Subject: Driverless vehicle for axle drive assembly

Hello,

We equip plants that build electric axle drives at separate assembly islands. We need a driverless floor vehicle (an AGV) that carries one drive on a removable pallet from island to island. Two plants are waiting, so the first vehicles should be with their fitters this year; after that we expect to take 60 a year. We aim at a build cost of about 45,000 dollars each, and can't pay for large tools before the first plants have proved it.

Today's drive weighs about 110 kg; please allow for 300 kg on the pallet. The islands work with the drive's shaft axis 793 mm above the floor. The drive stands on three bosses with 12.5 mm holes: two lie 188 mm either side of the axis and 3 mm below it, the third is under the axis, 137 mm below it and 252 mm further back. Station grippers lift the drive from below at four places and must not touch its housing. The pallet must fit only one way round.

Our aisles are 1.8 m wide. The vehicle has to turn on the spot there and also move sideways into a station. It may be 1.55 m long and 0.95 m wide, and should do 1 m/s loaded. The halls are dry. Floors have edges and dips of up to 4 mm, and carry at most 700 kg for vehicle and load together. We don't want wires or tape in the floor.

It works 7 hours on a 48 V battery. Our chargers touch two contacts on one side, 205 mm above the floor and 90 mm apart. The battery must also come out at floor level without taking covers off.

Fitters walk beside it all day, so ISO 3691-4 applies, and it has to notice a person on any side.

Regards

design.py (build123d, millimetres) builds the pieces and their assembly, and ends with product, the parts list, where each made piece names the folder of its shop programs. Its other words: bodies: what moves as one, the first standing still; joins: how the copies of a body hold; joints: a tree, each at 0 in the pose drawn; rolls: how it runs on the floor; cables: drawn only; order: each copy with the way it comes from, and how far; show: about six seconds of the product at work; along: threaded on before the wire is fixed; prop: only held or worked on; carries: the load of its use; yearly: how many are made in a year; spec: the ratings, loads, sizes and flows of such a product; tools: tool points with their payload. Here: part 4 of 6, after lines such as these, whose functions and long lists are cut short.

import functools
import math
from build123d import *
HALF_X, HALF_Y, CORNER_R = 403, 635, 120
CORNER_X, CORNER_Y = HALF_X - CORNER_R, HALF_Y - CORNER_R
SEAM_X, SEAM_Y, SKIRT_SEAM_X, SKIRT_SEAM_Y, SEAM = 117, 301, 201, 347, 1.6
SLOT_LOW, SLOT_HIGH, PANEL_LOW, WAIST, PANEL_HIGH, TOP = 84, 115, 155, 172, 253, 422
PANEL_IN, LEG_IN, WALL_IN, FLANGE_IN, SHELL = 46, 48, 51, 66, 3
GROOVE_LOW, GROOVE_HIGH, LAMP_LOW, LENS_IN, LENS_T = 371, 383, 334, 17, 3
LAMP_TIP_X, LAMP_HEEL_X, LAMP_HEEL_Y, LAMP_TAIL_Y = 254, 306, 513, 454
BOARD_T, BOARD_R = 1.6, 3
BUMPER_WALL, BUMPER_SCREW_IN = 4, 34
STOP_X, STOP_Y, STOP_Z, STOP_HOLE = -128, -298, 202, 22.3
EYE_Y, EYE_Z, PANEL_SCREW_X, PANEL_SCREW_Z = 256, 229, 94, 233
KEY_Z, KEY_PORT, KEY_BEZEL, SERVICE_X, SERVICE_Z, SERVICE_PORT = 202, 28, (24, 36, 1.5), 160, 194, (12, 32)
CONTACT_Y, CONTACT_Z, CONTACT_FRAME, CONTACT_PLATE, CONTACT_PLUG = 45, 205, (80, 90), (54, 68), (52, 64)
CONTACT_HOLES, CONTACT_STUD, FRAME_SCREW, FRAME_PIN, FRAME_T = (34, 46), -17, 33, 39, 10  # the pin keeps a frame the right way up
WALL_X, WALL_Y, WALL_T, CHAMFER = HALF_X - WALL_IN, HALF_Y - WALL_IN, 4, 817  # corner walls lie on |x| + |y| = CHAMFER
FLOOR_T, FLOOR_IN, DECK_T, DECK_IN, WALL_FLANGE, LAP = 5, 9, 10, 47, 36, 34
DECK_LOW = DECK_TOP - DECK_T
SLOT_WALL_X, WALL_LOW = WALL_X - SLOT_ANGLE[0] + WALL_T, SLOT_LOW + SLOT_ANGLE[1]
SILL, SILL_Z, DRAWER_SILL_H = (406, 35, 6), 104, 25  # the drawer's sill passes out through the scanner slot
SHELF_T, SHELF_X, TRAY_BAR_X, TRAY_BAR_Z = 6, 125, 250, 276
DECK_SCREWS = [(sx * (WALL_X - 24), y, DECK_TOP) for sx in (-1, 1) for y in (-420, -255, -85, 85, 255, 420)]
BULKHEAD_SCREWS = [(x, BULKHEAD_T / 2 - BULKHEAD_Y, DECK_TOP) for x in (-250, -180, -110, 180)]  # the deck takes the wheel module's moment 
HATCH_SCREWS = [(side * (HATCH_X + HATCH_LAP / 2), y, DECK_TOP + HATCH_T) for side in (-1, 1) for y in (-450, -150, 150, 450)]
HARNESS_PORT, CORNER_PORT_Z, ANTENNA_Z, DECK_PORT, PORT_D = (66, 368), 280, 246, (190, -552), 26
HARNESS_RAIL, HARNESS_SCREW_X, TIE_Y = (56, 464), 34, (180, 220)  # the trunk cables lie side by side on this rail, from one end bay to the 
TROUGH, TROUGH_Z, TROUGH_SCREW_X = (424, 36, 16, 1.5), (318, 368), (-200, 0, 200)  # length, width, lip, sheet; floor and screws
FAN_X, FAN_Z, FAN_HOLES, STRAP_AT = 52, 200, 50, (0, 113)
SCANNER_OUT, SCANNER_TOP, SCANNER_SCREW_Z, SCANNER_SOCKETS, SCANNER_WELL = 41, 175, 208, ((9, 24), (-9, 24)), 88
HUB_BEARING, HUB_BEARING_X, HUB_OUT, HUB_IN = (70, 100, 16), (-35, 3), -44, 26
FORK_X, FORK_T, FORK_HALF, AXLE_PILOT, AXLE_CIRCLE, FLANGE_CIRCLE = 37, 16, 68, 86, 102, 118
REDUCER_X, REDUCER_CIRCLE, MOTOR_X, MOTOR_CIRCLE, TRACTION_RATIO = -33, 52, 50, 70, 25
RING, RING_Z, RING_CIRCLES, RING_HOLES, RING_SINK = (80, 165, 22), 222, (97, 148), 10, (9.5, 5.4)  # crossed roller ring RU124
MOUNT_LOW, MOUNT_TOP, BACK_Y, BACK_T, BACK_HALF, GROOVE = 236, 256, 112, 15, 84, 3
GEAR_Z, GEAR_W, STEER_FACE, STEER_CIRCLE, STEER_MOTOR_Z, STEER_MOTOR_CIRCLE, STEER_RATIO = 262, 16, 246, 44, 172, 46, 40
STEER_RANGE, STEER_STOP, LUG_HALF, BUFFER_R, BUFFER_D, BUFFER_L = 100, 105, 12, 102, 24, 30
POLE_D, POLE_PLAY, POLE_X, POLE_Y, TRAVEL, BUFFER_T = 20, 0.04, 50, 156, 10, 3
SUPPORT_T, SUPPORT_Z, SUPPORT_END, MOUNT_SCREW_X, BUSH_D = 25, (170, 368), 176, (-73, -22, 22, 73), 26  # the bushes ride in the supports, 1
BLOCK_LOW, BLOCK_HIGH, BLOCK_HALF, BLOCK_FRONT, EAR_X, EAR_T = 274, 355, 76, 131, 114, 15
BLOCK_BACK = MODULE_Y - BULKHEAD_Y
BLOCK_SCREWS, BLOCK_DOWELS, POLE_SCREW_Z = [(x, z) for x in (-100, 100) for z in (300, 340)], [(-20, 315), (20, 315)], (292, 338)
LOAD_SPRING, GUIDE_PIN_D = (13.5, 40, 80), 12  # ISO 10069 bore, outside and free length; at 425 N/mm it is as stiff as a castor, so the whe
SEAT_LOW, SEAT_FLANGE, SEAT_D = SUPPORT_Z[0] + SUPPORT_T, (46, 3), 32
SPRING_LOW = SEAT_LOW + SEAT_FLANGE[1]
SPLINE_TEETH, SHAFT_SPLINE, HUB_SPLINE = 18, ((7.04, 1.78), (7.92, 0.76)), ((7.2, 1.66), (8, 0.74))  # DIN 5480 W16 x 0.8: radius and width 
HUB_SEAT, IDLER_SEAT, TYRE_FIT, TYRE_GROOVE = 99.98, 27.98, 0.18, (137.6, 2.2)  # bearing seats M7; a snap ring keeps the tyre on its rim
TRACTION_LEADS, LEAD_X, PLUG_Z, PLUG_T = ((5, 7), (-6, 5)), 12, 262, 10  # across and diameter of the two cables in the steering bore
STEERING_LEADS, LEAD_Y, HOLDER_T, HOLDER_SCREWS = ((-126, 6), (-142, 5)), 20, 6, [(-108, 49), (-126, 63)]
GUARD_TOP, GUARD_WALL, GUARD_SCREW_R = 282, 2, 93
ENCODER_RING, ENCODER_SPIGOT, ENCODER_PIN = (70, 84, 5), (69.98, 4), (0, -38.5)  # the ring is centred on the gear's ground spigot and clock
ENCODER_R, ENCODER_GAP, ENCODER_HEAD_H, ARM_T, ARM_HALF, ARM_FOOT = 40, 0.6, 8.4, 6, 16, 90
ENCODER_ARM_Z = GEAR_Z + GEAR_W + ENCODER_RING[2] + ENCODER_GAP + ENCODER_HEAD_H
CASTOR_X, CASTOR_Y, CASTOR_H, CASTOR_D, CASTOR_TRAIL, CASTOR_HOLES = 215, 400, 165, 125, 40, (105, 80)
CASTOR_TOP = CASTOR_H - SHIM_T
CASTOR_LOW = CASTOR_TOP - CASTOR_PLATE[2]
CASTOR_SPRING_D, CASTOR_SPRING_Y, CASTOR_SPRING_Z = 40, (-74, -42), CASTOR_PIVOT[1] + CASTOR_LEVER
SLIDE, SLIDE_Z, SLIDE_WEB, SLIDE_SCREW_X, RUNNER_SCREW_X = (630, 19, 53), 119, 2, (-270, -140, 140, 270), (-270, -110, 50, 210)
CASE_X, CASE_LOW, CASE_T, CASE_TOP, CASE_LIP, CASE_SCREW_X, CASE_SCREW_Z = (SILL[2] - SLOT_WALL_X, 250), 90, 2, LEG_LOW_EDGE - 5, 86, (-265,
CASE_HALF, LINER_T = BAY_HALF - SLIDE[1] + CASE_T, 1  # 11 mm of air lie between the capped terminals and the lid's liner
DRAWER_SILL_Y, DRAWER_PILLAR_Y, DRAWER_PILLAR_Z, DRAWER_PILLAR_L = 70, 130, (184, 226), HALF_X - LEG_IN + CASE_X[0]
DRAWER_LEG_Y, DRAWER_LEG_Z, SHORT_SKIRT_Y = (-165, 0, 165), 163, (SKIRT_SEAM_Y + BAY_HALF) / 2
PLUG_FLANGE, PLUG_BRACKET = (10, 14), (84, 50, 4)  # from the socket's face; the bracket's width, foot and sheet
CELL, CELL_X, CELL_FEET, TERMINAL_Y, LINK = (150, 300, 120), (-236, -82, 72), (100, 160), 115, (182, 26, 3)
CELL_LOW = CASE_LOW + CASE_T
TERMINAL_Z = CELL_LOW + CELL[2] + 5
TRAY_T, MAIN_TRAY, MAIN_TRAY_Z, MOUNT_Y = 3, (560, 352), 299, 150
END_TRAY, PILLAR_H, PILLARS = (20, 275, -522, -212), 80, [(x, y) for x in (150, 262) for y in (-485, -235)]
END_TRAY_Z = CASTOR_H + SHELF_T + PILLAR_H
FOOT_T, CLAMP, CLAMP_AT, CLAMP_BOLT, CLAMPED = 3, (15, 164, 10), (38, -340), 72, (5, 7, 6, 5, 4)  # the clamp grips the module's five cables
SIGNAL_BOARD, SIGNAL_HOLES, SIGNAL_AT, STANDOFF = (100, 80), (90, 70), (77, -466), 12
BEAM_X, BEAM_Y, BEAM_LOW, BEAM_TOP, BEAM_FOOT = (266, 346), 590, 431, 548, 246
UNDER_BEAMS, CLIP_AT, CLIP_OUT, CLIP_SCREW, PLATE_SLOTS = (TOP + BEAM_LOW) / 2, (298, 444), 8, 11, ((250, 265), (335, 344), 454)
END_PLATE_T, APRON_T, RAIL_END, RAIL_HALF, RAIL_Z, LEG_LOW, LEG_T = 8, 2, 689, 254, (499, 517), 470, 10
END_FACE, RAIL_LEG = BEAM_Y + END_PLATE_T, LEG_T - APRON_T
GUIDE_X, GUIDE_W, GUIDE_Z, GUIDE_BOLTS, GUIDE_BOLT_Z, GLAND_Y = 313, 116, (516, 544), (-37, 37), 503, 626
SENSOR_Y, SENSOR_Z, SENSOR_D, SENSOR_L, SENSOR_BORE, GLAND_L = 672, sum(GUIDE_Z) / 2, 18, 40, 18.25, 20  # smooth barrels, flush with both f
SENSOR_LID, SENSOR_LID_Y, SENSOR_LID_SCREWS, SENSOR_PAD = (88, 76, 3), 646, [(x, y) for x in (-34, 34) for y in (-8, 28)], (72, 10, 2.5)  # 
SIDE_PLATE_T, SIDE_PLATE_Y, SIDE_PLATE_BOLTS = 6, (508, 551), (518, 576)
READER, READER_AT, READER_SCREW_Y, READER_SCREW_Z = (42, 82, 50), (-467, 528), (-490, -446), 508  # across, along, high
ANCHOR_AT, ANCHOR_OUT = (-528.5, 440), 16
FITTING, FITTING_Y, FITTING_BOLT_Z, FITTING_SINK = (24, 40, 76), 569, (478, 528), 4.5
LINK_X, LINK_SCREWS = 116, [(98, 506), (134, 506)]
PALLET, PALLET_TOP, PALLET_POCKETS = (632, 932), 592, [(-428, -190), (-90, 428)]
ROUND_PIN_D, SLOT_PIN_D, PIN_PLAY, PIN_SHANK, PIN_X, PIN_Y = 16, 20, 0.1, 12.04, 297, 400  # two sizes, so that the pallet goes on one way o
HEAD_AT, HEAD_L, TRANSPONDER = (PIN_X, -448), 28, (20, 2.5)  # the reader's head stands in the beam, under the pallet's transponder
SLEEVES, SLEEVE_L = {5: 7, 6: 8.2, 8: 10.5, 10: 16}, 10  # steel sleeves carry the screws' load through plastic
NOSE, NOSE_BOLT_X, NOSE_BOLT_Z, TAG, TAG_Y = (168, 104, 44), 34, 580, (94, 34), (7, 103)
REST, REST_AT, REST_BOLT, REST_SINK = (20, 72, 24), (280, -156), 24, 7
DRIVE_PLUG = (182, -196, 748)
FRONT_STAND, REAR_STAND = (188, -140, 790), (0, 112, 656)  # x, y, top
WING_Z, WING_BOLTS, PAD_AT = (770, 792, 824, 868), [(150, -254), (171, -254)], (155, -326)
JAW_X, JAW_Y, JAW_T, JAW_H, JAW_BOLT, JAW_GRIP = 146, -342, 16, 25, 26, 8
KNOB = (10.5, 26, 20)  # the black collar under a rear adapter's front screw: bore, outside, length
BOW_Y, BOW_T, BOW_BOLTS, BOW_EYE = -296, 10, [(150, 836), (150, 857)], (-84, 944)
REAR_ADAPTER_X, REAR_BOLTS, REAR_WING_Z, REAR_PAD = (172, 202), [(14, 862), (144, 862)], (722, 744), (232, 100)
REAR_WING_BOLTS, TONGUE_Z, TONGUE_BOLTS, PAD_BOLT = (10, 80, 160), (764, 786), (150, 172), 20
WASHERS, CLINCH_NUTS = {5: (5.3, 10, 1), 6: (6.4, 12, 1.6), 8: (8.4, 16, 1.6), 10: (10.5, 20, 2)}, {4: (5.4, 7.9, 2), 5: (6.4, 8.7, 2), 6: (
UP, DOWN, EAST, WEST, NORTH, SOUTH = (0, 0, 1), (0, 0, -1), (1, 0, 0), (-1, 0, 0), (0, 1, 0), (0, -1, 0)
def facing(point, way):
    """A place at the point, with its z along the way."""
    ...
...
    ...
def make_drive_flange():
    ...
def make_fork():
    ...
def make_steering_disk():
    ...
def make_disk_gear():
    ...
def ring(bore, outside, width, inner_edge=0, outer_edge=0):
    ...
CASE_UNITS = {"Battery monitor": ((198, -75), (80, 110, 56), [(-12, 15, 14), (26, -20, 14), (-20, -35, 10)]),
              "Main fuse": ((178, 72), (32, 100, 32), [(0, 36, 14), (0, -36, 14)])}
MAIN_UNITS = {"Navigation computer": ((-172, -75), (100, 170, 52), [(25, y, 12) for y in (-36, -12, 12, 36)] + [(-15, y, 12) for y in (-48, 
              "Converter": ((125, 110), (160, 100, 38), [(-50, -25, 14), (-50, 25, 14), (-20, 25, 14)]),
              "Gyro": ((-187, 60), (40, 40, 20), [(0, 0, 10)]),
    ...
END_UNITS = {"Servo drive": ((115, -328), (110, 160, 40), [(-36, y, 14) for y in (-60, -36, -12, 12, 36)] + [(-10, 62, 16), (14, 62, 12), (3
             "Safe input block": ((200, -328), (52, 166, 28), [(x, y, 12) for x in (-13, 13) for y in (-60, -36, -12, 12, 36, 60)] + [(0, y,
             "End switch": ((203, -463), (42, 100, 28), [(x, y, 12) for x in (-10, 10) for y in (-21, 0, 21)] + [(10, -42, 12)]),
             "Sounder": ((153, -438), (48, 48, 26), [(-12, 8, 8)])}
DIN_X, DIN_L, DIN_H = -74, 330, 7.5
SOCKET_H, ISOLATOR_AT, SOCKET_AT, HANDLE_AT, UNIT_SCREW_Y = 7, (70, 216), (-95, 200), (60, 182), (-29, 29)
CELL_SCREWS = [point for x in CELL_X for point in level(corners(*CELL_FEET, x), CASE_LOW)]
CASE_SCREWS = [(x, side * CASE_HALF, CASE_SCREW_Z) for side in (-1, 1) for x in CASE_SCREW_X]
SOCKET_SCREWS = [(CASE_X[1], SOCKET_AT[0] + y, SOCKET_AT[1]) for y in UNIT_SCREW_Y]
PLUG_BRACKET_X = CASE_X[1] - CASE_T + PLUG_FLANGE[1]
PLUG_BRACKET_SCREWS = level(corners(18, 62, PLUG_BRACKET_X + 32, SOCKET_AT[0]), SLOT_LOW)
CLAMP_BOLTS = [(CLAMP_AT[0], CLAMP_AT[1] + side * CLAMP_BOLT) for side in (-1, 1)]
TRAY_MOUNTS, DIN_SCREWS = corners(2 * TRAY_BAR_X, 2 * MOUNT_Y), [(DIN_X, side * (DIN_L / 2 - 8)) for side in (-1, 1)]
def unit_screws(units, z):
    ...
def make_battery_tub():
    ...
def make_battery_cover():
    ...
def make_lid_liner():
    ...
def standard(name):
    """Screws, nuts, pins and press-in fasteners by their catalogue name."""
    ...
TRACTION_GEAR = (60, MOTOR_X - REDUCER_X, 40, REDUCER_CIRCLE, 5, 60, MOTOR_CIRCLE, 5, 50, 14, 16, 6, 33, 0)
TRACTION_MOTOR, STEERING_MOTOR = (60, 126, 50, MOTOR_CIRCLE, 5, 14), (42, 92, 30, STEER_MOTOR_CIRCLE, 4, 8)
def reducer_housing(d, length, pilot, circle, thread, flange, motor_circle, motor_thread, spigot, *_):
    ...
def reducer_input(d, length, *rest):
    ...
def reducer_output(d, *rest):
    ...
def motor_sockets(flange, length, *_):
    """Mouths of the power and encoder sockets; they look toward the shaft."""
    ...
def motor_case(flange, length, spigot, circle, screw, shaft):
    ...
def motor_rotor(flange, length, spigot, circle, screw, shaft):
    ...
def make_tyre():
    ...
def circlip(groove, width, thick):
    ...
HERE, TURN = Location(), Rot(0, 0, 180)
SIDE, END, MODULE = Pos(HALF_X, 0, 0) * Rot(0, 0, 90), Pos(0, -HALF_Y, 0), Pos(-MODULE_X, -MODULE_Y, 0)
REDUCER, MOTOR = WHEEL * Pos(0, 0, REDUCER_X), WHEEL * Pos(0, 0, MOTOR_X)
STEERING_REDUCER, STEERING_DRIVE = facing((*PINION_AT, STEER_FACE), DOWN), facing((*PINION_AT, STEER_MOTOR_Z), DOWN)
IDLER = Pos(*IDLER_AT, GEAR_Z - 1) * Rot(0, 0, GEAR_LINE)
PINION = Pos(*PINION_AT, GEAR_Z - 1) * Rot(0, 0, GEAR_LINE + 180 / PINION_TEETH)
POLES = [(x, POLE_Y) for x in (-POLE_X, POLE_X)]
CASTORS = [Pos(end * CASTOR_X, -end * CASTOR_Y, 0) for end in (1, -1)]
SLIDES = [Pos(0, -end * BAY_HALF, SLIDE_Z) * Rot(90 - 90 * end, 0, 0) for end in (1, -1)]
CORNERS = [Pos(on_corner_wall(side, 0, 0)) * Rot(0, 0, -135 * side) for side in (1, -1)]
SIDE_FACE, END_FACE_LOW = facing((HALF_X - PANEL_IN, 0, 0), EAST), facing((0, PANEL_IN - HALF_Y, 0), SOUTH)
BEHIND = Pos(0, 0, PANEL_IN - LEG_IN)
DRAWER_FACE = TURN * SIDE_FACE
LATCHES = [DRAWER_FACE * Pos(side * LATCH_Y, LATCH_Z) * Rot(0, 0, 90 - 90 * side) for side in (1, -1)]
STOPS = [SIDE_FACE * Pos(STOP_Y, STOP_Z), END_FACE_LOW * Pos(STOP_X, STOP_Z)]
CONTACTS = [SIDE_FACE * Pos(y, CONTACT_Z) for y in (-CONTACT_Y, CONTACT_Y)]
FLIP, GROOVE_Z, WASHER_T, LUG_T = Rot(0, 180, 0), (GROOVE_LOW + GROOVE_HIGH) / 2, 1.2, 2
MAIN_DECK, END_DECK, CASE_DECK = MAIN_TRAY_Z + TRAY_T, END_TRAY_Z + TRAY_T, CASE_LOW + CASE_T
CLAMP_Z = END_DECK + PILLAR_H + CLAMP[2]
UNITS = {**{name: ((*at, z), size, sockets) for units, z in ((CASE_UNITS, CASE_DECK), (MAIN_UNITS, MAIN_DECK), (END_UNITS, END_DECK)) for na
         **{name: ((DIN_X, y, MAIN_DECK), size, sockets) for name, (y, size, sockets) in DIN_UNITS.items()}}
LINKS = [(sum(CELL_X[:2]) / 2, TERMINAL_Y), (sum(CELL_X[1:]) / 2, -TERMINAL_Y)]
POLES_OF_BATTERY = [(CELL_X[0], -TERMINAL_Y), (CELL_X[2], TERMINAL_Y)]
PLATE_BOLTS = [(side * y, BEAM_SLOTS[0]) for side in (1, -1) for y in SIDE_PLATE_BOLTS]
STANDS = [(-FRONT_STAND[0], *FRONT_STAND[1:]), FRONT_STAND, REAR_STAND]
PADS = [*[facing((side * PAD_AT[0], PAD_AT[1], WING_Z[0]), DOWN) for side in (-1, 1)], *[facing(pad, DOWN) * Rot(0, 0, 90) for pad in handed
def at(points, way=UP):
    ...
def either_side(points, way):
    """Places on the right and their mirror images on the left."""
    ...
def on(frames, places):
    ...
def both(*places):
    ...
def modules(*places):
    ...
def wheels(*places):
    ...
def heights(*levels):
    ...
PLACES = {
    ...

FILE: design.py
    "Cable holder": modules(Pos(0, 0, MOUNT_LOW - HOLDER_T)),
    "Encoder ring": modules(Pos(0, 0, GEAR_TOP)),
    "Encoder pin": modules(Pos(*ENCODER_PIN, GEAR_TOP - 6)),
    "Encoder head": modules(Pos(0, ENCODER_R, ENCODER_ARM_Z)),
    "Pole support": modules(*heights(*SUPPORT_Z)),
    "Pole": modules(*at(level(POLES, POLE_LOW))),
    "Spring seat": modules(*at(level(POLES, SEAT_LOW))),
    "Wheel spring": modules(*at(level(POLES, SPRING_LOW))),
    "Load spring": modules(Pos(0, POLE_Y, SEAT_LOW)),
    "Pole bush": modules(*[Pos(*pole, z) for z in SUPPORT_Z for pole in POLES]),
    "End buffer": modules(*at(level(POLES, BLOCK_LOW), DOWN), *at(level(POLES, BLOCK_HIGH))),
    **dict.fromkeys(("Castor plate", "Castor fork", "Castor arm"), CASTORS),
    "Castor spring": on(CASTORS, at([(0, CASTOR_SPRING_Y[0], CASTOR_SPRING_Z)], NORTH)),
    "Castor shim": on(CASTORS, heights(CASTOR_TOP)),
    "Castor wheel": on(CASTORS, at([(0, CASTOR_TRAIL, CASTOR_D / 2)], EAST)),
    # Battery and electrics
    **{name: both(Pos(spot)) if name in END_UNITS else [Pos(spot)] for name, (spot, _, _) in UNITS.items()},
    **dict.fromkeys(("Slide channel", "Slide runner"), SLIDES),
    "Cell module": [Pos(x, 0, CELL_LOW) * Rot(0, 0, 180 * k) for k, x in enumerate(CELL_X)],
    **dict.fromkeys(("Cell link", "Link cover"), at(level(LINKS, TERMINAL_Z))),
    **dict.fromkeys(("Battery lug", "Terminal boot"), [Pos(*pole, TERMINAL_Z) * Rot(0, 0, -90 * k) for k, pole in enumerate(POLES_OF_BATTERY)]),
    "Battery isolator": [DRAWER_FACE * BEHIND * Pos(-ISOLATOR_AT[0], ISOLATOR_AT[1])],
    **dict.fromkeys(("Battery socket", "Battery plug"), at([(CASE_X[1] - CASE_T, *SOCKET_AT)], EAST)),
    "Drawer pillar": at(DRAWER_PILLARS, WEST),
    "Drawer sill": at([(-SLOT_WALL_X, 0, (SLOT_LOW + SLOT_HIGH) / 2)], WEST),
    "Latch housing": [LATCHES[0] * Rot(0, 0, -90), LATCHES[1]],  # one is set for the other hand, so that both cams swing down
    **dict.fromkeys(("Latch spindle", "Latch cam"), LATCHES),
    "Latch nut": on(LATCHES, [BEHIND * FLIP]),
    "Drawer handle": [DRAWER_FACE * Pos(0, HANDLE_AT[1])],
    "Main tray": heights(MAIN_TRAY_Z),
    "Tray mount": at(level(TRAY_MOUNTS, TRAY_BAR_Z + 8)),
    "DIN rail": [Pos(DIN_X, 0, MAIN_DECK)],
    "End tray": both(*heights(END_TRAY_Z)),
    "Tray pillar": both(*at(level(PILLARS, CASTOR_H + SHELF_T))),
    "Clamp pillar": both(*at(level(CLAMP_BOLTS, END_DECK))),
    "Cable clamp": both(*on([Pos(*CLAMP_AT, CLAMP_Z)], (HERE, FLIP))),
    "Cable tie": both(*[Pos(0, -y, HARNESS_PORT[1]) for y in TIE_Y]),
    "Earthing strap": [Pos(*STRAP_AT, SLOT_LOW - FLOOR_T)],
    "Signal board": both(Pos(*SIGNAL_AT, END_TRAY_Z + STANDOFF)),
    "Scanner bracket": both(*on(CORNERS, heights(SCANNER_TOP))),
    "Safety laser scanner": both(*on(CORNERS, [Pos(0, SCANNER_OUT, SCANNER_TOP)])),
    "Corner grommet": both(*on(CORNERS, at([(0, -WALL_T, CORNER_PORT_Z)], NORTH))),
    "Deck grommet": at(DECK_PORTS),
    "Antenna": both(CORNERS[0] * facing((0, 0, ANTENNA_Z), NORTH)),
    "Fan": both(facing((FAN_X, WALL_T - WALL_Y, FAN_Z), NORTH)),
    "Key switch": both(facing((0, -WALL_Y, KEY_Z), SOUTH)),
    "Key contact block": both(facing((0, WALL_T - WALL_Y, KEY_Z), NORTH)),
    "Key bezel": both(END_FACE_LOW * Pos(0, KEY_Z)),
    "Service socket": both(facing((SERVICE_X, WALL_T - WALL_Y, SERVICE_Z), SOUTH)),
    **dict.fromkeys(("Emergency stop collar", "Emergency stop button"), both(*STOPS)),
    "Stop contact block": both(*on(STOPS, [BEHIND * FLIP])),
    "Contact frame minus": CONTACTS[:1],
    "Contact frame plus": CONTACTS[1:],
    "Contact plate": on(CONTACTS, heights(3)),
    "Contact lug": on(CONTACTS, [Pos(0, CONTACT_STUD, 3) * FLIP]),
    # Skin
    **dict.fromkeys(("Upper side panel", "Side bumper"), both(SIDE)),
    "Side skirt": [SIDE],
    "Drawer skirt": [TURN * SIDE],
    "Short skirt": [TURN * SIDE * Pos(side * SHORT_SKIRT_Y, 0) for side in (-1, 1)],
    **dict.fromkeys(("Upper end panel", "End skirt", "End bumper"), both(END)),
    "Corner bumper": both(HERE, Pos(-CORNER_X, -CORNER_Y) * Rot(0, 0, -90) * Pos(-CORNER_X, CORNER_Y)),
    "Contact panel": [SIDE_FACE * BEHIND],
    **dict.fromkeys(("Lower side panel", "Short side panel", "Drawer panel"), [DRAWER_FACE * BEHIND]),
    "Lower end panel": both(END_FACE_LOW * BEHIND),
    "Eye bolt": both(*[SIDE_FACE * Pos(y, EYE_Z) for y in (-EYE_Y, EYE_Y)]),
    "Light bar": both(facing((HALF_X - LENS_IN - LENS_T, 0, GROOVE_Z), EAST)),
    "End light guide": both(facing((0, LENS_IN + LENS_T - HALF_Y, GROOVE_Z), SOUTH)),
    "Tail light bar": both(*[facing((side * (HALF_X - LENS_IN - LENS_T), -(LAMP_TAIL_Y + SEAM_Y) / 2, GROOVE_Z), (side, 0, 0)) for side in (1, -1)]),
    # Superstructure and load
    "Corner block": both(Pos(GUIDE_X, 0), Pos(-GUIDE_X, 0)),
    "Docking sensor": both(*[facing((x + side * GUIDE_W / 2, -SENSOR_Y, SENSOR_Z), (side, 0, 0)) for x in (GUIDE_X, -GUIDE_X) for side in (-1, 1)]),
    "Sensor gland": both(*at(handed([(GUIDE_X, -GLAND_Y, GUIDE_Z[0])]), DOWN)),
    "Sensor lid": both(*at(handed([(GUIDE_X, -SENSOR_LID_Y, GUIDE_Z[1] - SENSOR_LID[2])]))),
    "Sensor pad": both(*at(handed([(GUIDE_X, -SENSOR_Y, GUIDE_Z[1] - SENSOR_LID[2] - SENSOR_PAD[2])]))),
    "Cable clip": both(*at(handed([(CLIP_AT[0], -END_FACE, CLIP_AT[1])]), SOUTH)),
    "Data link": both(facing((LINK_X, -BEAM_Y, 0), SOUTH)),
    "Fitting plate": at([(BEAM_X[1], 0, 0)], EAST),
    "Side plate": [*both(facing((BEAM_X[1] + SIDE_PLATE_T, 0, 0), WEST)), facing((-BEAM_X[1], 0, 0), WEST)],
    "Slot nut": both(*at([(BEAM_X[1] - 4, y, z) for y, z in PLATE_BOLTS], EAST)),
    "Corner fitting": at([(BEAM_X[1] + SIDE_PLATE_T, FITTING_Y, sum(FITTING_BOLT_Z) / 2)], EAST),
    "Pallet reader": [Pos(BEAM_X[1], *READER_AT)],
    "Cable anchor": at([(BEAM_X[1] + SIDE_PLATE_T, *ANCHOR_AT)], EAST),
    "Round pin": [Pos(PIN_X, PIN_Y, BEAM_TOP)],
    "Slot pin": [Pos(-PIN_X, -PIN_Y, BEAM_TOP)],
    "Reader head": [Pos(*HEAD_AT, BEAM_TOP)],
    "Transponder": [Pos(*HEAD_AT, BEAM_TOP + 0.5)],
    "Pallet buffer": [Pos(0, -PALLET[1] / 2, NOSE_BOLT_Z - NOSE[2] / 2)],
    "Tag plate": at([(PALLET[0] / 2, y, TAG_SCREWS[0][2]) for y in TAG_Y], EAST),
    "Pallet rest": [Pos(*REST_AT, PALLET_TOP)],
    "Front support": [Pos(x, y, PALLET_TOP) for x, y, _ in STANDS[:2]],
    "Rear support": [Pos(*REAR_STAND[:2], PALLET_TOP)],
    "Rear adapter": [HERE, Pos(-sum(REAR_ADAPTER_X), 0)],
    "Rear tongue": [HERE, Pos(0, sum(TONGUE_BOLTS)) * TURN],
    "Drive plug": at([DRIVE_PLUG], EAST),
    "Wing jaw": at(handed([(JAW_X, JAW_Y, WING_Z[1])])),
    "Knob collar": either_side([(REAR_ADAPTER_X[1], *REAR_BOLTS[0])], EAST),
    "Gripper pad": PADS,
}

# Standard fasteners: catalogue name and places. Screws are of class 8.8; those in metal threads are set with medium thread lock.
FIXINGS = {
    "Bumper screw": ("ISO4762 M5x10", at(BUMPER_SCREWS, DOWN)),
    "Slide screw": ("ISO7380 M5x10", both(*at([(x, y + SLIDE_WEB, z) for x, y, z in SLIDE_SCREWS], NORTH))),
    "Runner screw": ("ISO7380 M5x8", on(SLIDES, at([(x, SLIDE[1] - SLIDE_WEB, 0) for x in RUNNER_SCREW_X], SOUTH))),
    "Runner nut": ("CLINCH M5", on(SLIDES, at([(x, SLIDE[1] + CASE_T, 0) for x in RUNNER_SCREW_X], NORTH))),
    "Sill screw": ("ISO10642 M5x16", at(SILL_SCREWS, EAST)),
    "Drawer sill screw": ("ISO10642 M5x12", at([(x - SILL[2], y, z) for x, y, z in DRAWER_SILL_SCREWS], WEST)),
    "Drawer sill nut": ("CLINCH M5", at([(x + CASE_T, y, z) for x, y, z in DRAWER_SILL_SCREWS], EAST)),
    "Drawer pillar screw": ("ISO7380 M6x10", on(PLACES["Drawer pillar"], heights(DRAWER_PILLAR_L + LEG_IN - PANEL_IN))),
    "Drawer skirt screw": ("ISO7380 M4x12", [DRAWER_FACE * Pos(x, DRAWER_LEG_Z) for x in DRAWER_LEG_Y]),
    "Drawer skirt nut": ("ISO10511 M4", [DRAWER_FACE * Pos(x, DRAWER_LEG_Z, PANEL_IN - WALL_IN) * FLIP for x in DRAWER_LEG_Y]),
    "Harness rail screw": ("ISO7380 M4x10", at([(x, y, z + TRAY_T) for x, y, z in twice(HARNESS_SCREWS)])),
    "Trough screw": ("ISO7380 M4x8", both(*at([(x, WALL_T - WALL_Y + TROUGH[3], z) for x, z in TROUGH_SCREWS], NORTH))),
    "Strap washer": ("ISO7089 M5", at([(*STRAP_AT, SLOT_LOW - FLOOR_T - 3)], DOWN)),
    "Strap screw": ("ISO4762 M5x10", at([(*STRAP_AT, SLOT_LOW - FLOOR_T - 4)], DOWN)),
    "Deck screw": ("ISO10642 M6x20", at(DECK_SCREWS)),
    "Deck nut": ("CLINCH M6", at([(x, y, DECK_LOW - WALL_T) for x, y, _ in DECK_SCREWS[::-1]], DOWN)),
    "Bulkhead screw": ("ISO10642 M5x20", at(twice(BULKHEAD_SCREWS))),
    "Hatch screw": ("ISO7380 M4x10", at(HATCH_SCREWS)),
    "Top screw": ("ISO7380 M4x10", at(TOP_SCREWS)),
    **{name: ("ISO10642 M4x8", both(*at([(HALF_X - LEG_IN, y, z) for y, z in SIDE_SKIN_SCREWS[which]], EAST), *at([(x, LEG_IN - HALF_Y, z) for x, z in END_SKIN_SCREWS[which]], SOUTH)))
       for name, which in (("Corner skirt screw", slice(2)), ("Skin screw", slice(2, None)))},
    "Panel screw": ("ISO7380 M10x16", both(*[END_FACE_LOW * Pos(x, PANEL_SCREW_Z) for x in (-PANEL_SCREW_X, PANEL_SCREW_X)])),
    "Castor bolt": ("ISO4762 M10x30", both(*at(level(CASTOR_BOLTS, CASTOR_LOW), DOWN))),
    "Castor nut": ("ISO10511 M10", both(*at(level(CASTOR_BOLTS, CASTOR_H + SHELF_T)))),
    "Traction reducer screw": ("ISO4762 M5x16", wheels(*at(level(circle_of(REDUCER_CIRCLE, 4, 45), AXLE_END), DOWN))),
    "Flange screw": ("ISO4762 M6x20", wheels(*at(level(FLANGE_BOLTS, HUB_OUT - 10), DOWN))),
    "Flange set screw": ("ISO4026 M5x8", wheels(facing((0, SHAFT_SPLINE[1][0] + 8, -60), NORTH))),
    "Axle screw": ("ISO4762 M6x25", wheels(*at(level(AXLE_BOLTS, FORK_X + FORK_T)))),
    "Traction motor screw": ("ISO4762 M5x16", wheels(*at(level(circle_of(MOTOR_CIRCLE, 4, 45), MOTOR_X + 8)))),
    "Fork screw": ("ISO4762 M8x20", modules(*at(FORK_SCREWS))),
    "Gear screw": ("ISO4762 M5x60", modules(*at(level(GEAR_BOLTS, GEAR_TOP - GEAR_SINK)))),
    "Ring screw": ("ISO4762 M5x30", modules(*at(level(RING_BOLTS, RING_Z + RING_SINK[1]), DOWN))),
    "Buffer screw": ("ISO4762 M10x50", modules(*at(level(BUFFERS, MOUNT_LOW - BUFFER_L), DOWN))),
    "Steering reducer screw": ("ISO4762 M4x20", modules(*on([Pos(*PINION_AT)], at(level(circle_of(STEER_CIRCLE, 4, 45), MOUNT_TOP))))),
    "Steering motor screw": ("ISO4762 M4x16", modules(*on([STEERING_DRIVE], at(level(circle_of(STEER_MOTOR_CIRCLE, 4, 45), 8))))),
    "Idler screw": ("ISO4762 M5x10", modules(IDLER * Pos(0, 0, PINION_W + WASHER_T))),
    "Pin screw": ("ISO4762 M5x10", on(PLACES["Pin washer"], heights(WASHER_T))),
    "Holder screw": ("ISO4762 M4x12", modules(*at(level(HOLDER_SCREWS, MOUNT_LOW - HOLDER_T), DOWN))),
    "Pinion screw": ("ISO4762 M5x10", modules(PINION * Pos(0, 0, PINION_W + WASHER_T))),
    "Mount screw": ("ISO4762 M10x30", modules(*at(MOUNT_SCREWS, NORTH))),
    "Support screw": ("ISO4762 M8x25", modules(*at(SUPPORT_SCREWS, SOUTH))),
    "Pole set screw": ("ISO4026 M6x10", modules(*at([(x, y + (POLE_D - POLE_PLAY) / 2 + 10, z) for z in POLE_SCREW_Z for x, y in POLES], NORTH))),
    "Guard screw": ("ISO4762 M4x12", modules(*at(level(GUARD_SCREWS, MOUNT_TOP + 4)))),
    "Encoder arm screw": ("ISO4762 M4x50", modules(*at(level(ARM_SCREWS, ENCODER_ARM_Z + ARM_T)))),
    "Encoder head screw": ("ISO4762 M3x10", modules(*at(HEAD_SCREWS))),

    "Block screw": ("ISO4762 M10x25", modules(*at([(x, BLOCK_BACK - EAR_T, z) for x, z in BLOCK_SCREWS], SOUTH))),
    "Block dowel": ("ISO2338 8x24", modules(*at([(x, BLOCK_BACK - 16, z) for x, z in BLOCK_DOWELS], NORTH))),
    "Guide pin": (f"ISO2338 {GUIDE_PIN_D}x80", modules(Pos(0, POLE_Y, SUPPORT_Z[0]))),
    "Cell screw": ("ISO7380 M6x12", at(CELL_SCREWS, DOWN)),
    "Link screw": ("ISO7380 M8x16", at([(x + side * (CELL_X[1] - CELL_X[0]) / 2, y, TERMINAL_Z + 3) for x, y in LINKS for side in (-1, 1)])),
    "Lug screw": ("ISO7380 M8x16", at(level(POLES_OF_BATTERY, TERMINAL_Z + LUG_T))),
    "Drawer nut": ("CLINCH M6", at([(x + CASE_T, y, z) for x, y, z in DRAWER_PILLARS], EAST)),
    "Cover nut": ("CLINCH M4", [facing((x, y - math.copysign(2 * CASE_T, y), z), (0, -y / CASE_HALF, 0)) for x, y, z in CASE_SCREWS]),
    "Cover screw": ("ISO7380 M4x8", [facing((x, y, z), (0, y / CASE_HALF, 0)) for x, y, z in CASE_SCREWS]),
    "Socket screw": ("ISO7380 M4x10", at(SOCKET_SCREWS, EAST)),
    "Plug screw": ("ISO4762 M4x8", at([(PLUG_BRACKET_X + PLUG_BRACKET[2], y, z) for _, y, z in SOCKET_SCREWS], EAST)),
    "Plug bracket screw": ("ISO4762 M6x10", at([(x, y, z + PLUG_BRACKET[2]) for x, y, z in PLUG_BRACKET_SCREWS])),
    "Isolator screw": ("ISO7380 M4x10", on(PLACES["Battery isolator"], [Pos(x, 0, LEG_IN - PANEL_IN) for x in UNIT_SCREW_Y])),
    "Handle screw": ("ISO4762 M6x12", [DRAWER_FACE * BEHIND * Pos(point) * FLIP for point in handed([(*HANDLE_AT, 0)])]),
    "Drawer unit screw": ("ISO7380 M4x10", at(unit_screws(CASE_UNITS, CASE_LOW), DOWN)),
    "Main unit nut": ("CLINCH M4", at(unit_screws(MAIN_UNITS, MAIN_TRAY_Z), DOWN)),
    "Main unit screw": ("ISO4762 M4x10", at(unit_screws(MAIN_UNITS, MAIN_DECK + FOOT_T))),
    "End unit nut": ("CLINCH M4", both(*at(unit_screws(END_UNITS, END_TRAY_Z), DOWN))),
    "End unit screw": ("ISO4762 M4x10", both(*at(unit_screws(END_UNITS, END_DECK + FOOT_T)))),
    "Clamp nut": ("CLINCH M6", both(*at(level(CLAMP_BOLTS, END_TRAY_Z), DOWN))),
    "Clamp washer": ("ISO7089 M6", both(*at(level(CLAMP_BOLTS, CLAMP_Z + CLAMP[2])))),
    "Clamp screw": ("ISO4762 M6x30", both(*at(level(CLAMP_BOLTS, CLAMP_Z + CLAMP[2] + WASHERS[6][2])))),
    "DIN rail nut": ("CLINCH M4", at(level(DIN_SCREWS, MAIN_TRAY_Z), DOWN)),
    "DIN rail screw": ("ISO7380 M4x8", at(level(DIN_SCREWS, MAIN_DECK + 1))),
    "Tray screw": ("ISO4762 M6x12", [*at(level(TRAY_MOUNTS, MAIN_DECK)), *both(*at(level(PILLARS, END_DECK)))]),
    "Board standoff": ("STANDOFF M3x12", both(*at(level(corners(*SIGNAL_HOLES, *SIGNAL_AT), END_TRAY_Z)))),
    "Signal board screw": ("ISO4762 M3x8", on(PLACES["Signal board"], at(level(corners(*SIGNAL_HOLES), BOARD_T)))),
    "Bracket nut": ("CLINCH M6", both(*on(CORNERS, at([(x, -WALL_T, SCANNER_SCREW_Z) for x in (-BRACKET_SCREW, BRACKET_SCREW)], SOUTH)))),
    "Bracket screw": ("ISO4762 M6x16", both(*on(CORNERS, at([(x, 6, SCANNER_SCREW_Z) for x in (-BRACKET_SCREW, BRACKET_SCREW)], NORTH)))),
    "Scanner screw": ("ISO4762 M5x12", both(*on(CORNERS, at([(side * SCANNER_SCREW[1], SCANNER_SCREW[0], SCANNER_TOP + 6) for side in (-1, 1)])))),
    "Fan screw": ("ISO4762 M4x30", both(*at([(x, WALL_T - WALL_Y + 26, z) for x, z in FAN_SCREWS], NORTH))),
    "Service socket screw": ("ISO4762 M3x8", both(*at([(x, WALL_T - WALL_Y + 3, z) for x, z in SERVICE_SCREWS], NORTH))),
    "Contact frame screw": ("ISO7380 M3x8", on(CONTACTS, at([(x, 0, PANEL_IN - LEG_IN) for x in (-FRAME_SCREW, FRAME_SCREW)], DOWN))),
    "Contact frame pin": ("ISO2338 4x12", on(CONTACTS, [BEHIND * Pos(0, FRAME_PIN)])),
    "Contact plate screw": ("ISO10642 M3x12", on(CONTACTS, at(level(corners(*CONTACT_HOLES), 9)))),
    "Contact stud": ("ISO10642 M8x20", on(CONTACTS, at([(0, CONTACT_STUD, 9)]))),
    "Contact nut": ("ISO4032 M8", on(PLACES["Contact lug"], heights(LUG_T))),
    "Beam screw": ("ISO4762 M6x30", at(twice(BEAM_SCREWS))),
    "End plate screw": ("ISO10642 M6x20", both(*at(BEAM_END_SCREWS, SOUTH))),
    "Rail bolt": ("ISO4762 M8x20", both(*at(RAIL_BOLTS, SOUTH))),
    "Corner block screw": ("ISO4762 M8x20", both(*at(GUIDE_SCREWS, SOUTH))),
    "Sensor lid screw": ("ISO10642 M4x16", on(PLACES["Sensor lid"], at(level(SENSOR_LID_SCREWS, SENSOR_LID[2])))),
    "Data link screw": ("ISO10642 M4x16", both(*at([(x, -END_FACE, z) for x, z in LINK_SCREWS], SOUTH))),
    "Clip screw": ("ISO4762 M3x8", on(PLACES["Cable clip"], at([(side * CLIP_SCREW, 0, 2) for side in (-1, 1)]))),
    "Side plate screw": ("ISO4762 M6x16", both(*at([(BEAM_X[1] + SIDE_PLATE_T, y, z) for y, z in PLATE_BOLTS], EAST))),
    "Fitting screw": ("ISO4762 M5x25", at([(x - FITTING_SINK, y, z) for x, y, z in FITTING_SCREWS], EAST)),
    "Reader screw": ("ISO4762 M5x12", at(READER_SCREWS, WEST)),
    "Pallet buffer screw": ("ISO4762 M8x25", at([(x, y - SLEEVE_L, z) for x, y, z in NOSE_SCREWS], SOUTH)),
    "Tag screw": ("ISO7380 M3x8", at([(x + 1, y, z) for x, y, z in TAG_SCREWS], EAST)),
    "Rest screw": ("ISO4762 M6x30", at(level(REST_SCREWS, PALLET_TOP + REST[2] - REST_SINK))),
    "Stand screw": ("ISO4762 M10x45", at(STAND_SCREWS, DOWN)),
    "Support pin": ("ISO2338 12x30", at([(x, y, z - 16) for x, y, z in STANDS])),
    "Cradle screw": ("ISO4762 M10x40", at(CRADLE_SCREWS, SOUTH)),
    "Wing screw": ("ISO4762 M8x100", at(WING_SCREWS)),
    "Bow screw": ("ISO4762 M6x20", at([(x, BOW_Y, z) for x, z in BOW_BOLTS], SOUTH)),
    "Bow eye screw": ("ISO4762 M8x25", at([(BOW_EYE[0], BOW_Y, BOW_EYE[1])], SOUTH)),
    "Pad screw": ("ISO4762 M6x20", on(PADS, at([(x, 0, SLEEVE_L) for x in (-PAD_BOLT, PAD_BOLT)]))),
    "Jaw screw": ("ISO4762 M4x16", on(PLACES["Wing jaw"], at([(x, 0, JAW_GRIP) for x in (-JAW_BOLT, JAW_BOLT)]))),
    "Knob screw": ("ISO4762 M10x70", on(PLACES["Knob collar"], heights(KNOB[2]))),
    "Rear adapter screw": ("ISO4762 M10x50", either_side([(REAR_ADAPTER_X[1], *REAR_BOLTS[1])], EAST)),
    "Rear wing screw": ("ISO4762 M8x25", either_side([(sum(REAR_ADAPTER_X) / 2, y, REAR_WING_Z[0] + 10) for y in REAR_WING_BOLTS], DOWN)),
    "Tongue screw": ("ISO4762 M6x40", either_side([(REAR_ADAPTER_X[0], y, sum(TONGUE_Z) / 2) for y in TONGUE_BOLTS], WEST)),
}
# Screws through plastic clamp a steel sleeve, under a washer: screw, thread, length of the sleeve
SLEEVED = {"Rail": ("Rail bolt", 8, RAIL_LEG), "Block": ("Corner block screw", 8, LEG_T), "Buffer": ("Pallet buffer screw", 8, SLEEVE_L),
           "Pad": ("Pad screw", 6, SLEEVE_L), "Bumper": ("Bumper screw", 5, BUMPER_WALL), "Stop": ("Buffer screw", 10, BUFFER_L)}
for joint, (screw, thread, grip) in SLEEVED.items():
    title, faces = FIXINGS[screw]
    PLACES[f"{joint} sleeve"] = on(faces, heights(-grip))
    FIXINGS[f"{joint} washer"] = (f"ISO7089 M{thread}", faces)
    FIXINGS[screw] = (title, on(faces, heights(WASHERS[thread][2])))
PLACES.update({name: places for name, (_, places) in FIXINGS.items()})


def placed(name, piece=None):
    """Every copy of a piece; a standard fastener needs only its name."""
    piece = standard(FIXINGS[name][0]) if piece is None else piece
    return [place * piece for place in PLACES[name]]


# ---------------------------------------------------------------- Harness
# A run is its diameter, its colour and the corners of its way. A fourth word names the part of a wheel module that carries the point.
SIGNAL_PLUGS = {"feed": (24, 32), "sounder": (-32, -31), "fan": (-16, -31), "light bar": (0, -31), "left lamp": (16, -31), "right lamp": (32, -31)}
PLUG_H, SCANNER_LEADS, AERIAL_LEAD, LAMP_LEAD_Z = 7, ((4.5, -3.5), (-2.5, -5.5)), (-8, 2.5), 5.5  # across and height in a corner's grommet
TROUGH_LANES = {"scanner": -574.5, "scanner data": -568, "lamp": -563, "stop": -558.5, "sensor": (-554, -549)}
TWIST_LOOP = [(-275, -410), (-240, -490), (-90, -490)]  # the traction motor's two torsion-rated cables take the steering's twist along this loop


def socket(name, k=0):
    (x, y, z), size, sockets = UNITS[name]
    return x + sockets[k][0], y + sockets[k][1], z + size[2] + SOCKET_H


def signal_plug(name, along=0):
    return SIGNAL_AT[0] + SIGNAL_PLUGS[name][0] + along, SIGNAL_AT[1] + SIGNAL_PLUGS[name][1], END_TRAY_Z + STANDOFF + BOARD_T + PLUG_H


def spot(frame, x, y, z, *part):
    return (*(frame * Pos(x, y, z)).position, *part)


def at_end(end, point):
    return (end * point[0], end * point[1], *point[2:])


def over(start, end, z, *by):
    """Up from the start, level at a height past the points given, and down to the end."""
    return [start, (*start[:2], z), *[(x, y, z) for x, y in by], (*end[:2], z), end]


def then(run, end, z, *by):
    return [*run, *over(run[-1], end, z, *by)[1:]]


def through_bore(k):
    mouth, across = spot(MODULE * MOTOR, *motor_sockets(*TRACTION_MOTOR)[k], "fork"), TRACTION_LEADS[k][0]
    return [mouth, spot(MODULE, 84, across, mouth[2], "fork"), *[spot(MODULE, LEAD_X, across, z, "fork") for z in (MOUNT_LOW, GUARD_TOP)]]


def past_mount(k):
    mouth = spot(MODULE * STEERING_DRIVE, *motor_sockets(*STEERING_MOTOR)[k], "mount")
    return [mouth, (*mouth[:2], 160, "mount"), *[spot(MODULE, STEERING_LEADS[k][0], LEAD_Y, z, "mount") for z in (212, MOUNT_TOP)]]


def to_drive(colour, run, k, z, *by):
    """From the wheel module in a free loop, and through the clamp to the servo drive."""
    x, y, _ = end = socket("Servo drive", k)
    return CLAMPED[k], colour, [*run, (*run[-1][:2], z), *level(by, z), (CLAMP_AT[0] - 48, y, CLAMP_Z), (x, y, CLAMP_Z), end]


def from_scanner(k, n):
    """The safety lead (n = 0) or the data lead of the right (k = 0) or the left scanner, through the corner's grommet."""
    (x, y), (across, z) = SCANNER_SOCKETS[n], SCANNER_LEADS[n]
    return [*[spot(CORNERS[k], x, SCANNER_OUT + y, SCANNER_TOP + rise) for rise in (12, 47)], *[spot(CORNERS[k], across, out, CORNER_PORT_Z + z) for out in (SCANNER_OUT + 20, -30)]]


def from_lamp(k):
    return [handed([LAMP_LEAD])[k], spot(CORNERS[k], 0, 20, LAMP_LEAD.Z), *[spot(CORNERS[k], 0, out, CORNER_PORT_Z + LAMP_LEAD_Z) for out in (20, -19)]]


def to_tail(side):
    """From the corner lamp behind the cover to the light bar in its tail."""
    start, end = ((side * point.X, point.Y, point.Z) for point in TAIL_LEAD)
    return [start, *[(side * (WALL_X + 9), *point[1:]) for point in (start, end)], end]


def from_sensor(side, n, port):
    """Out of a corner block by its gland, through the saddle, and under end plate and beam to a place in the deck's grommet."""
    hand = 2 * n - 1
    x, saddle = GUIDE_X + 2.3 * hand, (CLIP_AT[0] + 2.3 * hand, -END_FACE - CLIP_OUT)
    run = [(GUIDE_X + hand * (GUIDE_W / 2 - SENSOR_L), -SENSOR_Y, SENSOR_Z), (x, -SENSOR_Y, SENSOR_Z), (x, -GLAND_Y, SENSOR_Z), (x, -GLAND_Y, 484), (*saddle, 458),
           *level([saddle, (saddle[0], -570.5 + 2.5 * hand), port], UNDER_BEAMS)]
    return [(side * x, y, z) for x, y, z in run]


def in_port(dx, dy):
    return DECK_PORT[0] + dx, DECK_PORT[1] + dy


def by_trough(d, colour, run, lane, way_in, way_out, end):
    """It comes down into its lane from an x and a height, and leaves it for another such place."""
    low = TROUGH_Z[0] + TROUGH[3] + d / 2
    entry = [(*run[-1][:2], way_in[1]), (way_in[0], lane, way_in[1]), (way_in[0] + 42, lane, low)] if way_in else [(*run[-1][:2], low)]
    return d, colour, [*run, *entry, (way_out[0] - 42, lane, low), (way_out[0], lane, way_out[1]), (*end[:2], way_out[1]), end]


def trunks(d, colour, lane, run, sockets, *ways):
    """From both end bays along a lane of the harness rail. Each way is its height in the end bay, how far out it turns into the lane, and its height in the middle bay."""
    low, found = HARNESS_PORT[1] + TRAY_T + d / 2, []
    for end, to, (high, turn, lift) in zip((1, -1), sockets, ways):
        on_rail = [(lane, -end * (HARNESS_RAIL[1] / 2 + 4), low), (lane, to[1] - end * (4 * d + 16), low)]
        found.append((d, colour, [*[at_end(end, point) for point in [*run, (*run[-1][:2], high)]], (lane, -end * turn, high), *on_rail, (lane, to[1], lift), (*to[:2], lift), to]))
    return found


DRIVE, INPUTS, PORTS = (functools.partial(socket, name) for name in ("Servo drive", "Safe input block", "End switch"))
COMPUTER, SAFETY, FUSED, BUS, SWITCH, RADIO, RELAY = (functools.partial(socket, name) for name in ("Navigation computer", "Safety controller", "Fused terminal", "Distributor", "Ethernet switch", "Radio", "Key relay"))
STOP_LEAD, KEY_LEAD, LINK_LEAD = spot(STOPS[1], 0, 0, -48), (0, WALL_T - WALL_Y + 46, KEY_Z), (LINK_X + 34, 33 - BEAM_Y, 470)
BAR_LEAD, ENCODER_LEAD = (HALF_X - LENS_IN - LENS_T, 20 - SEAM_Y, GROOVE_Z), spot(MODULE, 21, ENCODER_R, ENCODER_ARM_Z - ENCODER_HEAD_H / 2, "mount")
END_RUNS = [
    to_drive("orange", through_bore(0), 1, 362, *TWIST_LOOP),
    to_drive("green", through_bore(1), 0, 374, *TWIST_LOOP),
    to_drive("orange", past_mount(0), 2, 384, (-100, -345)),
    to_drive("green", past_mount(1), 3, 396, (-280, -330), (-100, -320)),
    to_drive("green", [ENCODER_LEAD, spot(MODULE, 70, ENCODER_R, ENCODER_LEAD[2], "mount")], 4, CLAMP_Z, (-60, -296)),
    (6, "black", then(from_scanner(0, 0), INPUTS(7), 316)),
    (5, "green", then(from_scanner(0, 1), PORTS(3), 322)),
    (4, "grey", then(from_lamp(0), signal_plug("right lamp"), 312, (216, -510))),
    by_trough(6, "black", from_scanner(1, 0), TROUGH_LANES["scanner"], (-180, 342), (60, 346), INPUTS(1)),
    by_trough(5, "green", from_scanner(1, 1), TROUGH_LANES["scanner data"], (-180, 336), (60, 340), PORTS(0)),
    by_trough(4, "grey", from_lamp(1), TROUGH_LANES["lamp"], (-184, 330), (30, 338), signal_plug("left lamp")),
    by_trough(4, "yellow", [STOP_LEAD, (STOP_X, -524, STOP_Z)], TROUGH_LANES["stop"], (-80, 340), (30, 338), INPUTS(2)),
    *[by_trough(4, "black", from_sensor(-1, n, (DECK_PORT[0], lane)), lane, None, way_out, INPUTS(3 + n)) for n, (lane, way_out) in enumerate(zip(TROUGH_LANES["sensor"], ((28, 338), (20, 338))))],
    (4, "black", then(from_sensor(1, 0, in_port(0.5, -6.5)), INPUTS(8), 352, (208, -402))),
    (4, "black", then(from_sensor(1, 1, in_port(5, -2)), INPUTS(9), 360, (200, -506))),
    (4, "yellow", over(spot(STOPS[0], 0, 12, -38), INPUTS(10), 304)),
    (5, "green", then([(SERVICE_X, WALL_T - WALL_Y + 26, SERVICE_Z), (SERVICE_X, -532, SERVICE_Z)], PORTS(1), 306)),
    (5, "green", then([LINK_LEAD, (*in_port(-6, -5), LINK_LEAD[2])], PORTS(4), 340)),
    (4, "blue", over(INPUTS(6), PORTS(5), 303)),
    (4, "blue", over(INPUTS(0), signal_plug("feed", -2.5), 303, (122, -406))),
    (4, "yellow", over(INPUTS(5), DRIVE(7), 315)),
    (4, "yellow", then([(8, *KEY_LEAD[1:]), (8, -512, KEY_Z)], INPUTS(12), 326)),
    (3, "black", over(socket("Sounder"), signal_plug("sounder"), 298)),
    (3, "black", then([(FAN_X + 30, 14 - WALL_Y, FAN_Z), (FAN_X + 60, 14 - WALL_Y, FAN_Z)], signal_plug("fan"), 286)),
    (3, "grey", [BAR_LEAD, (BAR_LEAD[0] - 14, *BAR_LEAD[1:]), (WALL_X + 4, BAR_LEAD[1], 350), (315, BAR_LEAD[1], 350), *level([(230, -392), signal_plug("light bar")[:2]], 306), signal_plug("light bar")]),
    *[(3, "grey", to_tail(side)) for side in (1, -1)],
]
AERIAL = [spot(CORNERS[0], AERIAL_LEAD[0], out, z) for out, z in ((12, ANTENNA_Z), (30, ANTENNA_Z), (30, CORNER_PORT_Z + AERIAL_LEAD[1]), (-17, CORNER_PORT_Z + AERIAL_LEAD[1]))]
GLAND = (BEAM_X[1] + READER[0] - 14, READER_AT[0] + 14 - READER[1] / 2, READER_AT[1] - READER[2] / 2 - 24)
PLUG_TOP, LEAD_Z, CELL_TOP = SOCKET_AT[1] + 14, TERMINAL_Z + 4.5, CELL_LOW + CELL[2]
ISOLATOR_LEADS, SOCKET_LEAD = [spot(PLACES["Battery isolator"][0], x, 0, -40) for x in (14, -14)], spot(PLACES["Battery socket"][0], 36, 0, -20)
DRAWER_RUNS = [
    (7, "red", [(CELL_X[2] + 30, TERMINAL_Y, LEAD_Z), (*socket("Main fuse")[:2], LEAD_Z), socket("Main fuse")]),
    (7, "red", [socket("Main fuse", 1), (*socket("Main fuse", 1)[:2], ISOLATOR_AT[1]), (CELL_X[2], *ISOLATOR_LEADS[0][1:]), ISOLATOR_LEADS[0]]),
    (7, "red", [ISOLATOR_LEADS[1], (SOCKET_LEAD[0], *ISOLATOR_LEADS[1][1:]), (SOCKET_LEAD[0], -25, SOCKET_AT[1]), SOCKET_LEAD]),
    (7, "black", [(CELL_X[0], 30 - TERMINAL_Y, LEAD_Z), (CELL_X[0], socket("Battery monitor")[1], LEAD_Z), (*socket("Battery monitor")[:2], LEAD_Z), socket("Battery monitor")]),
    (9, "black", [socket("Battery monitor", 1), (*socket("Battery monitor", 1)[:2], SOCKET_AT[1] - 20)]),
    (4, "grey", [(CELL_X[2] + CELL[0] / 2, socket("Battery monitor", 2)[1], 200), (*socket("Battery monitor", 2)[:2], 200), socket("Battery monitor", 2)]),
    *[(3, "grey", over((a + 45, 0, CELL_TOP), (b - 45, 0, CELL_TOP), CELL_TOP + 12)) for a, b in zip(CELL_X, CELL_X[1:])],
]
MIDDLE_RUNS = [
    (7, "red", over((298, SOCKET_AT[0] + 11, PLUG_TOP), socket("Main contactor", 1), 380, (250, -102))),
    (7, "black", over((298, SOCKET_AT[0], PLUG_TOP), BUS(0), 372, (242, -120), (188, -136))),
    (4, "violet", over((298, SOCKET_AT[0] - 11, PLUG_TOP), COMPUTER(4), 384, (230, -154), (-100, -170))),
    (7, "red", over(socket("Main contactor"), BUS(1), 380)),
    (7, "red", over(socket("Main contactor", 3), BUS(8), 388)),
    (3, "red", over(socket("Precharge unit"), BUS(6), 359)),
    (3, "red", over(socket("Precharge unit", 1), BUS(9), 359)),
    (7, "red", then([spot(PLACES["Contact lug"][1], 0, 16, 20), (312, CONTACT_Y, CONTACT_Z + CONTACT_STUD + 16)], socket("Charge contactor", 1), 380)),
    (7, "black", then([spot(PLACES["Contact lug"][0], 0, 16, 20), (312, -CONTACT_Y, CONTACT_Z + CONTACT_STUD + 16)], BUS(7), 372)),
    (7, "red", over(socket("Charge contactor"), BUS(2), 380)),
    (5, "red", over(BUS(4), RELAY(2), 392, (22, 40))),
    (5, "red", over(RELAY(3), socket("Feed diode", 1), 394, (34, 112), (38, 50))),
    (5, "red", over(socket("Feed diode", 2), socket("Converter", 1), 368, (58, 100))),
    (5, "black", over(socket("Converter", 2), BUS(10), 370)),
    (3, "black", over(RELAY(4), BUS(11), 363)),
    (5, "blue", over(socket("Converter"), FUSED(6), 386)),
    (7, "red", over(socket("Charge contactor", 3), socket("Wake fuse"), 392)),
    (5, "red", over(socket("Wake fuse", 1), socket("Feed diode"), 358)),
    (4, "blue", over(FUSED(0), COMPUTER(7), 374, (-142, 6))),
    (4, "blue", over(FUSED(1), SAFETY(6), 378, (-115, 16), (-115, -18))),
    (3, "blue", over(FUSED(2), SWITCH(1), 369)),
    (3, "blue", over(FUSED(3), RADIO(1), 369)),
    (3, "yellow", over(SAFETY(3), socket("Main contactor", 2), 388, (28, -136))),
    (3, "yellow", over(SAFETY(4), socket("Precharge unit", 2), 384, (90, -88))),
    (3, "yellow", over(SAFETY(5), socket("Charge contactor", 2), 384, (148, 18))),
    (4, "green", over(SWITCH(0), COMPUTER(5), 374)),
    (4, "green", over(SWITCH(4), SAFETY(2), 372)),
    (4, "green", over(RADIO(0), COMPUTER(6), 396)),
    (4, "grey", over(socket("Gyro"), COMPUTER(8), 374)),
    (5, "grey", then([GLAND, (*GLAND[:2], 454), *level([(362, -562), (325, -558), (230, -546), in_port(0, 5)], UNDER_BEAMS)], PORTS(6), 368)),
    (3, "black", [(*HEAD_AT, BEAM_TOP - HEAD_L), (*HEAD_AT, HEAD_LEAD[2]), (HEAD_AT[0] + 14, *HEAD_LEAD[1:]), (HEAD_LEAD[0] + 4, *HEAD_LEAD[1:])]),
    *trunks(9, "black", -22.5, [DRIVE(5)], (BUS(3), BUS(5)), (366, 280, 386), (362, 288, 398)),
    *trunks(7, "yellow", -13, [INPUTS(11)], (SAFETY(0), SAFETY(1)), (388, 272, 396), (374, 278, 400)),
    *trunks(5, "violet", -6, [DRIVE(6)], (COMPUTER(0), COMPUTER(1)), (384, 262, 396), (382, 262, 384)),
    *trunks(4, "white", 0, [signal_plug("feed", 2.5)], (COMPUTER(2), COMPUTER(3)), (356, 264, 388), (366, 262, 396)),
    *trunks(5, "green", 5.5, [PORTS(2)], (SWITCH(2), SWITCH(3)), (378, 262, 394), (360, 262, 390)),
    *trunks(3, "black", 10.5, AERIAL, (RADIO(2), RADIO(3)), (356, 262, 386), (356, 262, 383)),
    *trunks(4, "blue", 15, [DRIVE(8)], (FUSED(4), FUSED(5)), (330, 272, 390), (330, 266, 384)),
    *trunks(4, "grey", 24.5, [KEY_LEAD, (0, -518, KEY_Z)], (RELAY(0), RELAY(1)), (372, 298, 394), (360, 324, 396)),
]


def cable(d, colour, run, end="front", body="frame"):
    """Rounds every corner of a run to over three diameters."""
    points, bodies = [Vector(p[:3]) for p in run], [f"{end} {p[3]}" if len(p) > 3 else body for p in run]
    ways = [(b - a).normalized() for a, b in zip(points, points[1:])]
    through = [(bodies[0], points[0], ways[0])]
    for body, point, before, after in zip(bodies[1:], points[1:], ways, ways[1:]):
        reach = max(3.2 * d * math.tan(math.radians(before.get_angle(after)) / 2), d)
        through += [(body, point - before * reach, before), (body, point + after * reach, after)]
    through.append((bodies[-1], points[-1], ways[-1]))
    return {"d": d, "finish": f"{colour} rubber", "through": [[body, [round(v, 2) for v in point], [round(v, 3) for v in way]] for body, point, way in through]}


if __name__ == "__main__":
    assembly = Compound(children=[
        *placed("Floor plate", make_floor_plate()),  # Floor plate
        *placed("Bulkhead", make_bulkhead()),  # Bulkhead
        *placed("Castor shelf", make_castor_shelf()),  # Castor shelf
        *placed("Side wall", make_side_wall()),  # Side wall
        *placed("End wall", make_end_wall()),  # End wall
        *placed("Beam", make_beam()),  # Beam
        *placed("Beam spacer", make_beam_spacer()),  # Beam spacer
        *placed("End plate", make_end_plate()),  # End plate
        *placed("Apron", make_apron()),  # Apron
        *placed("End rail", make_end_rail()),  # End rail

        *placed("Cable trough", make_cable_trough()),  # Cable trough
        *placed("Corner cover right", make_corner_cover_right()),  # Corner cover right
        *placed("Corner cover left", make_corner_cover_left()),  # Corner cover left
        *placed("Corner lamp right", make_corner_lamp_right()),  # Corner lamp right
        *placed("Corner lamp left", make_corner_lamp_left()),  # Corner lamp left
        *placed("Corner lens right", make_corner_lens_right()),  # Corner lens right
        *placed("Corner lens left", make_corner_lens_left()),  # Corner lens left
        *placed("Corner skirt right", make_corner_skirt_right()),  # Corner skirt right
        *placed("Corner skirt left", make_corner_skirt_left()),  # Corner skirt left
        *placed("Deck", make_deck()),  # Deck
        *placed("Deck hatch", make_deck_hatch()),  # Deck hatch
        *placed("Battery tub", make_battery_tub()),  # Battery tub
        *placed("Battery cover", make_battery_cover()),  # Battery cover
        *placed("Lid liner", make_lid_liner()),  # Lid liner
        *placed("Harness rail", make_harness_rail()),  # Harness rail
        *placed("Pallet", make_pallet()),  # Pallet
        *placed("Axle drive", make_axle_drive()),  # Axle drive
        *placed("Park lock", make_park_lock()),  # Park lock
        *placed("Drive connector", make_drive_connector()),  # Drive connector
        *placed("Drive plug", make_drive_plug()),  # Drive plug
        *placed("Adapter cradle", make_adapter_cradle()),  # Adapter cradle
        *placed("Adapter wing right", make_adapter_wing_right()),  # Adapter wing right
        *placed("Adapter wing left", make_adapter_wing_left()),  # Adapter wing left
        *placed("Adapter bow", make_adapter_bow()),  # Adapter bow
        *placed("Rear adapter", make_rear_adapter()),  # Rear adapter
        *placed("Rear wing", make_rear_wing()),  # Rear wing
        *placed("Rear wing left", make_rear_wing_left()),  # Rear wing left
        *placed("Rear tongue", make_rear_tongue()),  # Rear tongue
        *placed("Tray bar", make_tray_bar()),  # Tray bar
        *placed("Eye boss", make_eye_boss()),  # Eye boss
        *placed("Panel boss", make_panel_boss()),  # Panel boss
        *placed("Slot wall", make_slot_wall()),  # Slot wall
        *placed("Bay sill", make_bay_sill()),  # Bay sill
        *placed("Axle", make_axle()),  # Axle
        *placed("Hub", make_hub()),  # Hub
        *placed("Bearing spacer", make_bearing_spacer()),  # Bearing spacer
        *placed("Drive flange", make_drive_flange()),  # Drive flange
        *placed("Tyre", make_tyre()),  # Tyre
        *placed("Hub bearing inner ring", ring(HUB_BEARING[0], 84.9, HUB_BEARING[2], inner_edge=1)),  # Hub bearing inner ring
        *placed("Hub bearing outer ring", ring(85, *HUB_BEARING[1:], outer_edge=1)),  # Hub bearing outer ring
        *placed("Hub seal", ring(75, 95, 7)),  # Hub seal
        *placed("Circlip", circlip(2 * JOURNAL - 3, 5.5, 2.5)),  # Circlip
        *placed("Tyre circlip", circlip(TYRE_GROOVE[0], 7.5, 2)),  # Tyre circlip
        *placed("Traction reducer housing", reducer_housing(*TRACTION_GEAR)),  # Traction reducer housing
        *placed("Traction reducer input", reducer_input(*TRACTION_GEAR)),  # Traction reducer input
        *placed("Traction reducer output", reducer_output(*TRACTION_GEAR)),  # Traction reducer output
        *placed("Traction motor", motor_case(*TRACTION_MOTOR)),  # Traction motor
        *placed("Traction rotor", motor_rotor(*TRACTION_MOTOR)),  # Traction rotor
        *placed("Fork", make_fork()),  # Fork
        *placed("Steering disk", make_steering_disk()),  # Steering disk
        *placed("Disk gear", make_disk_gear()),  # Disk gear
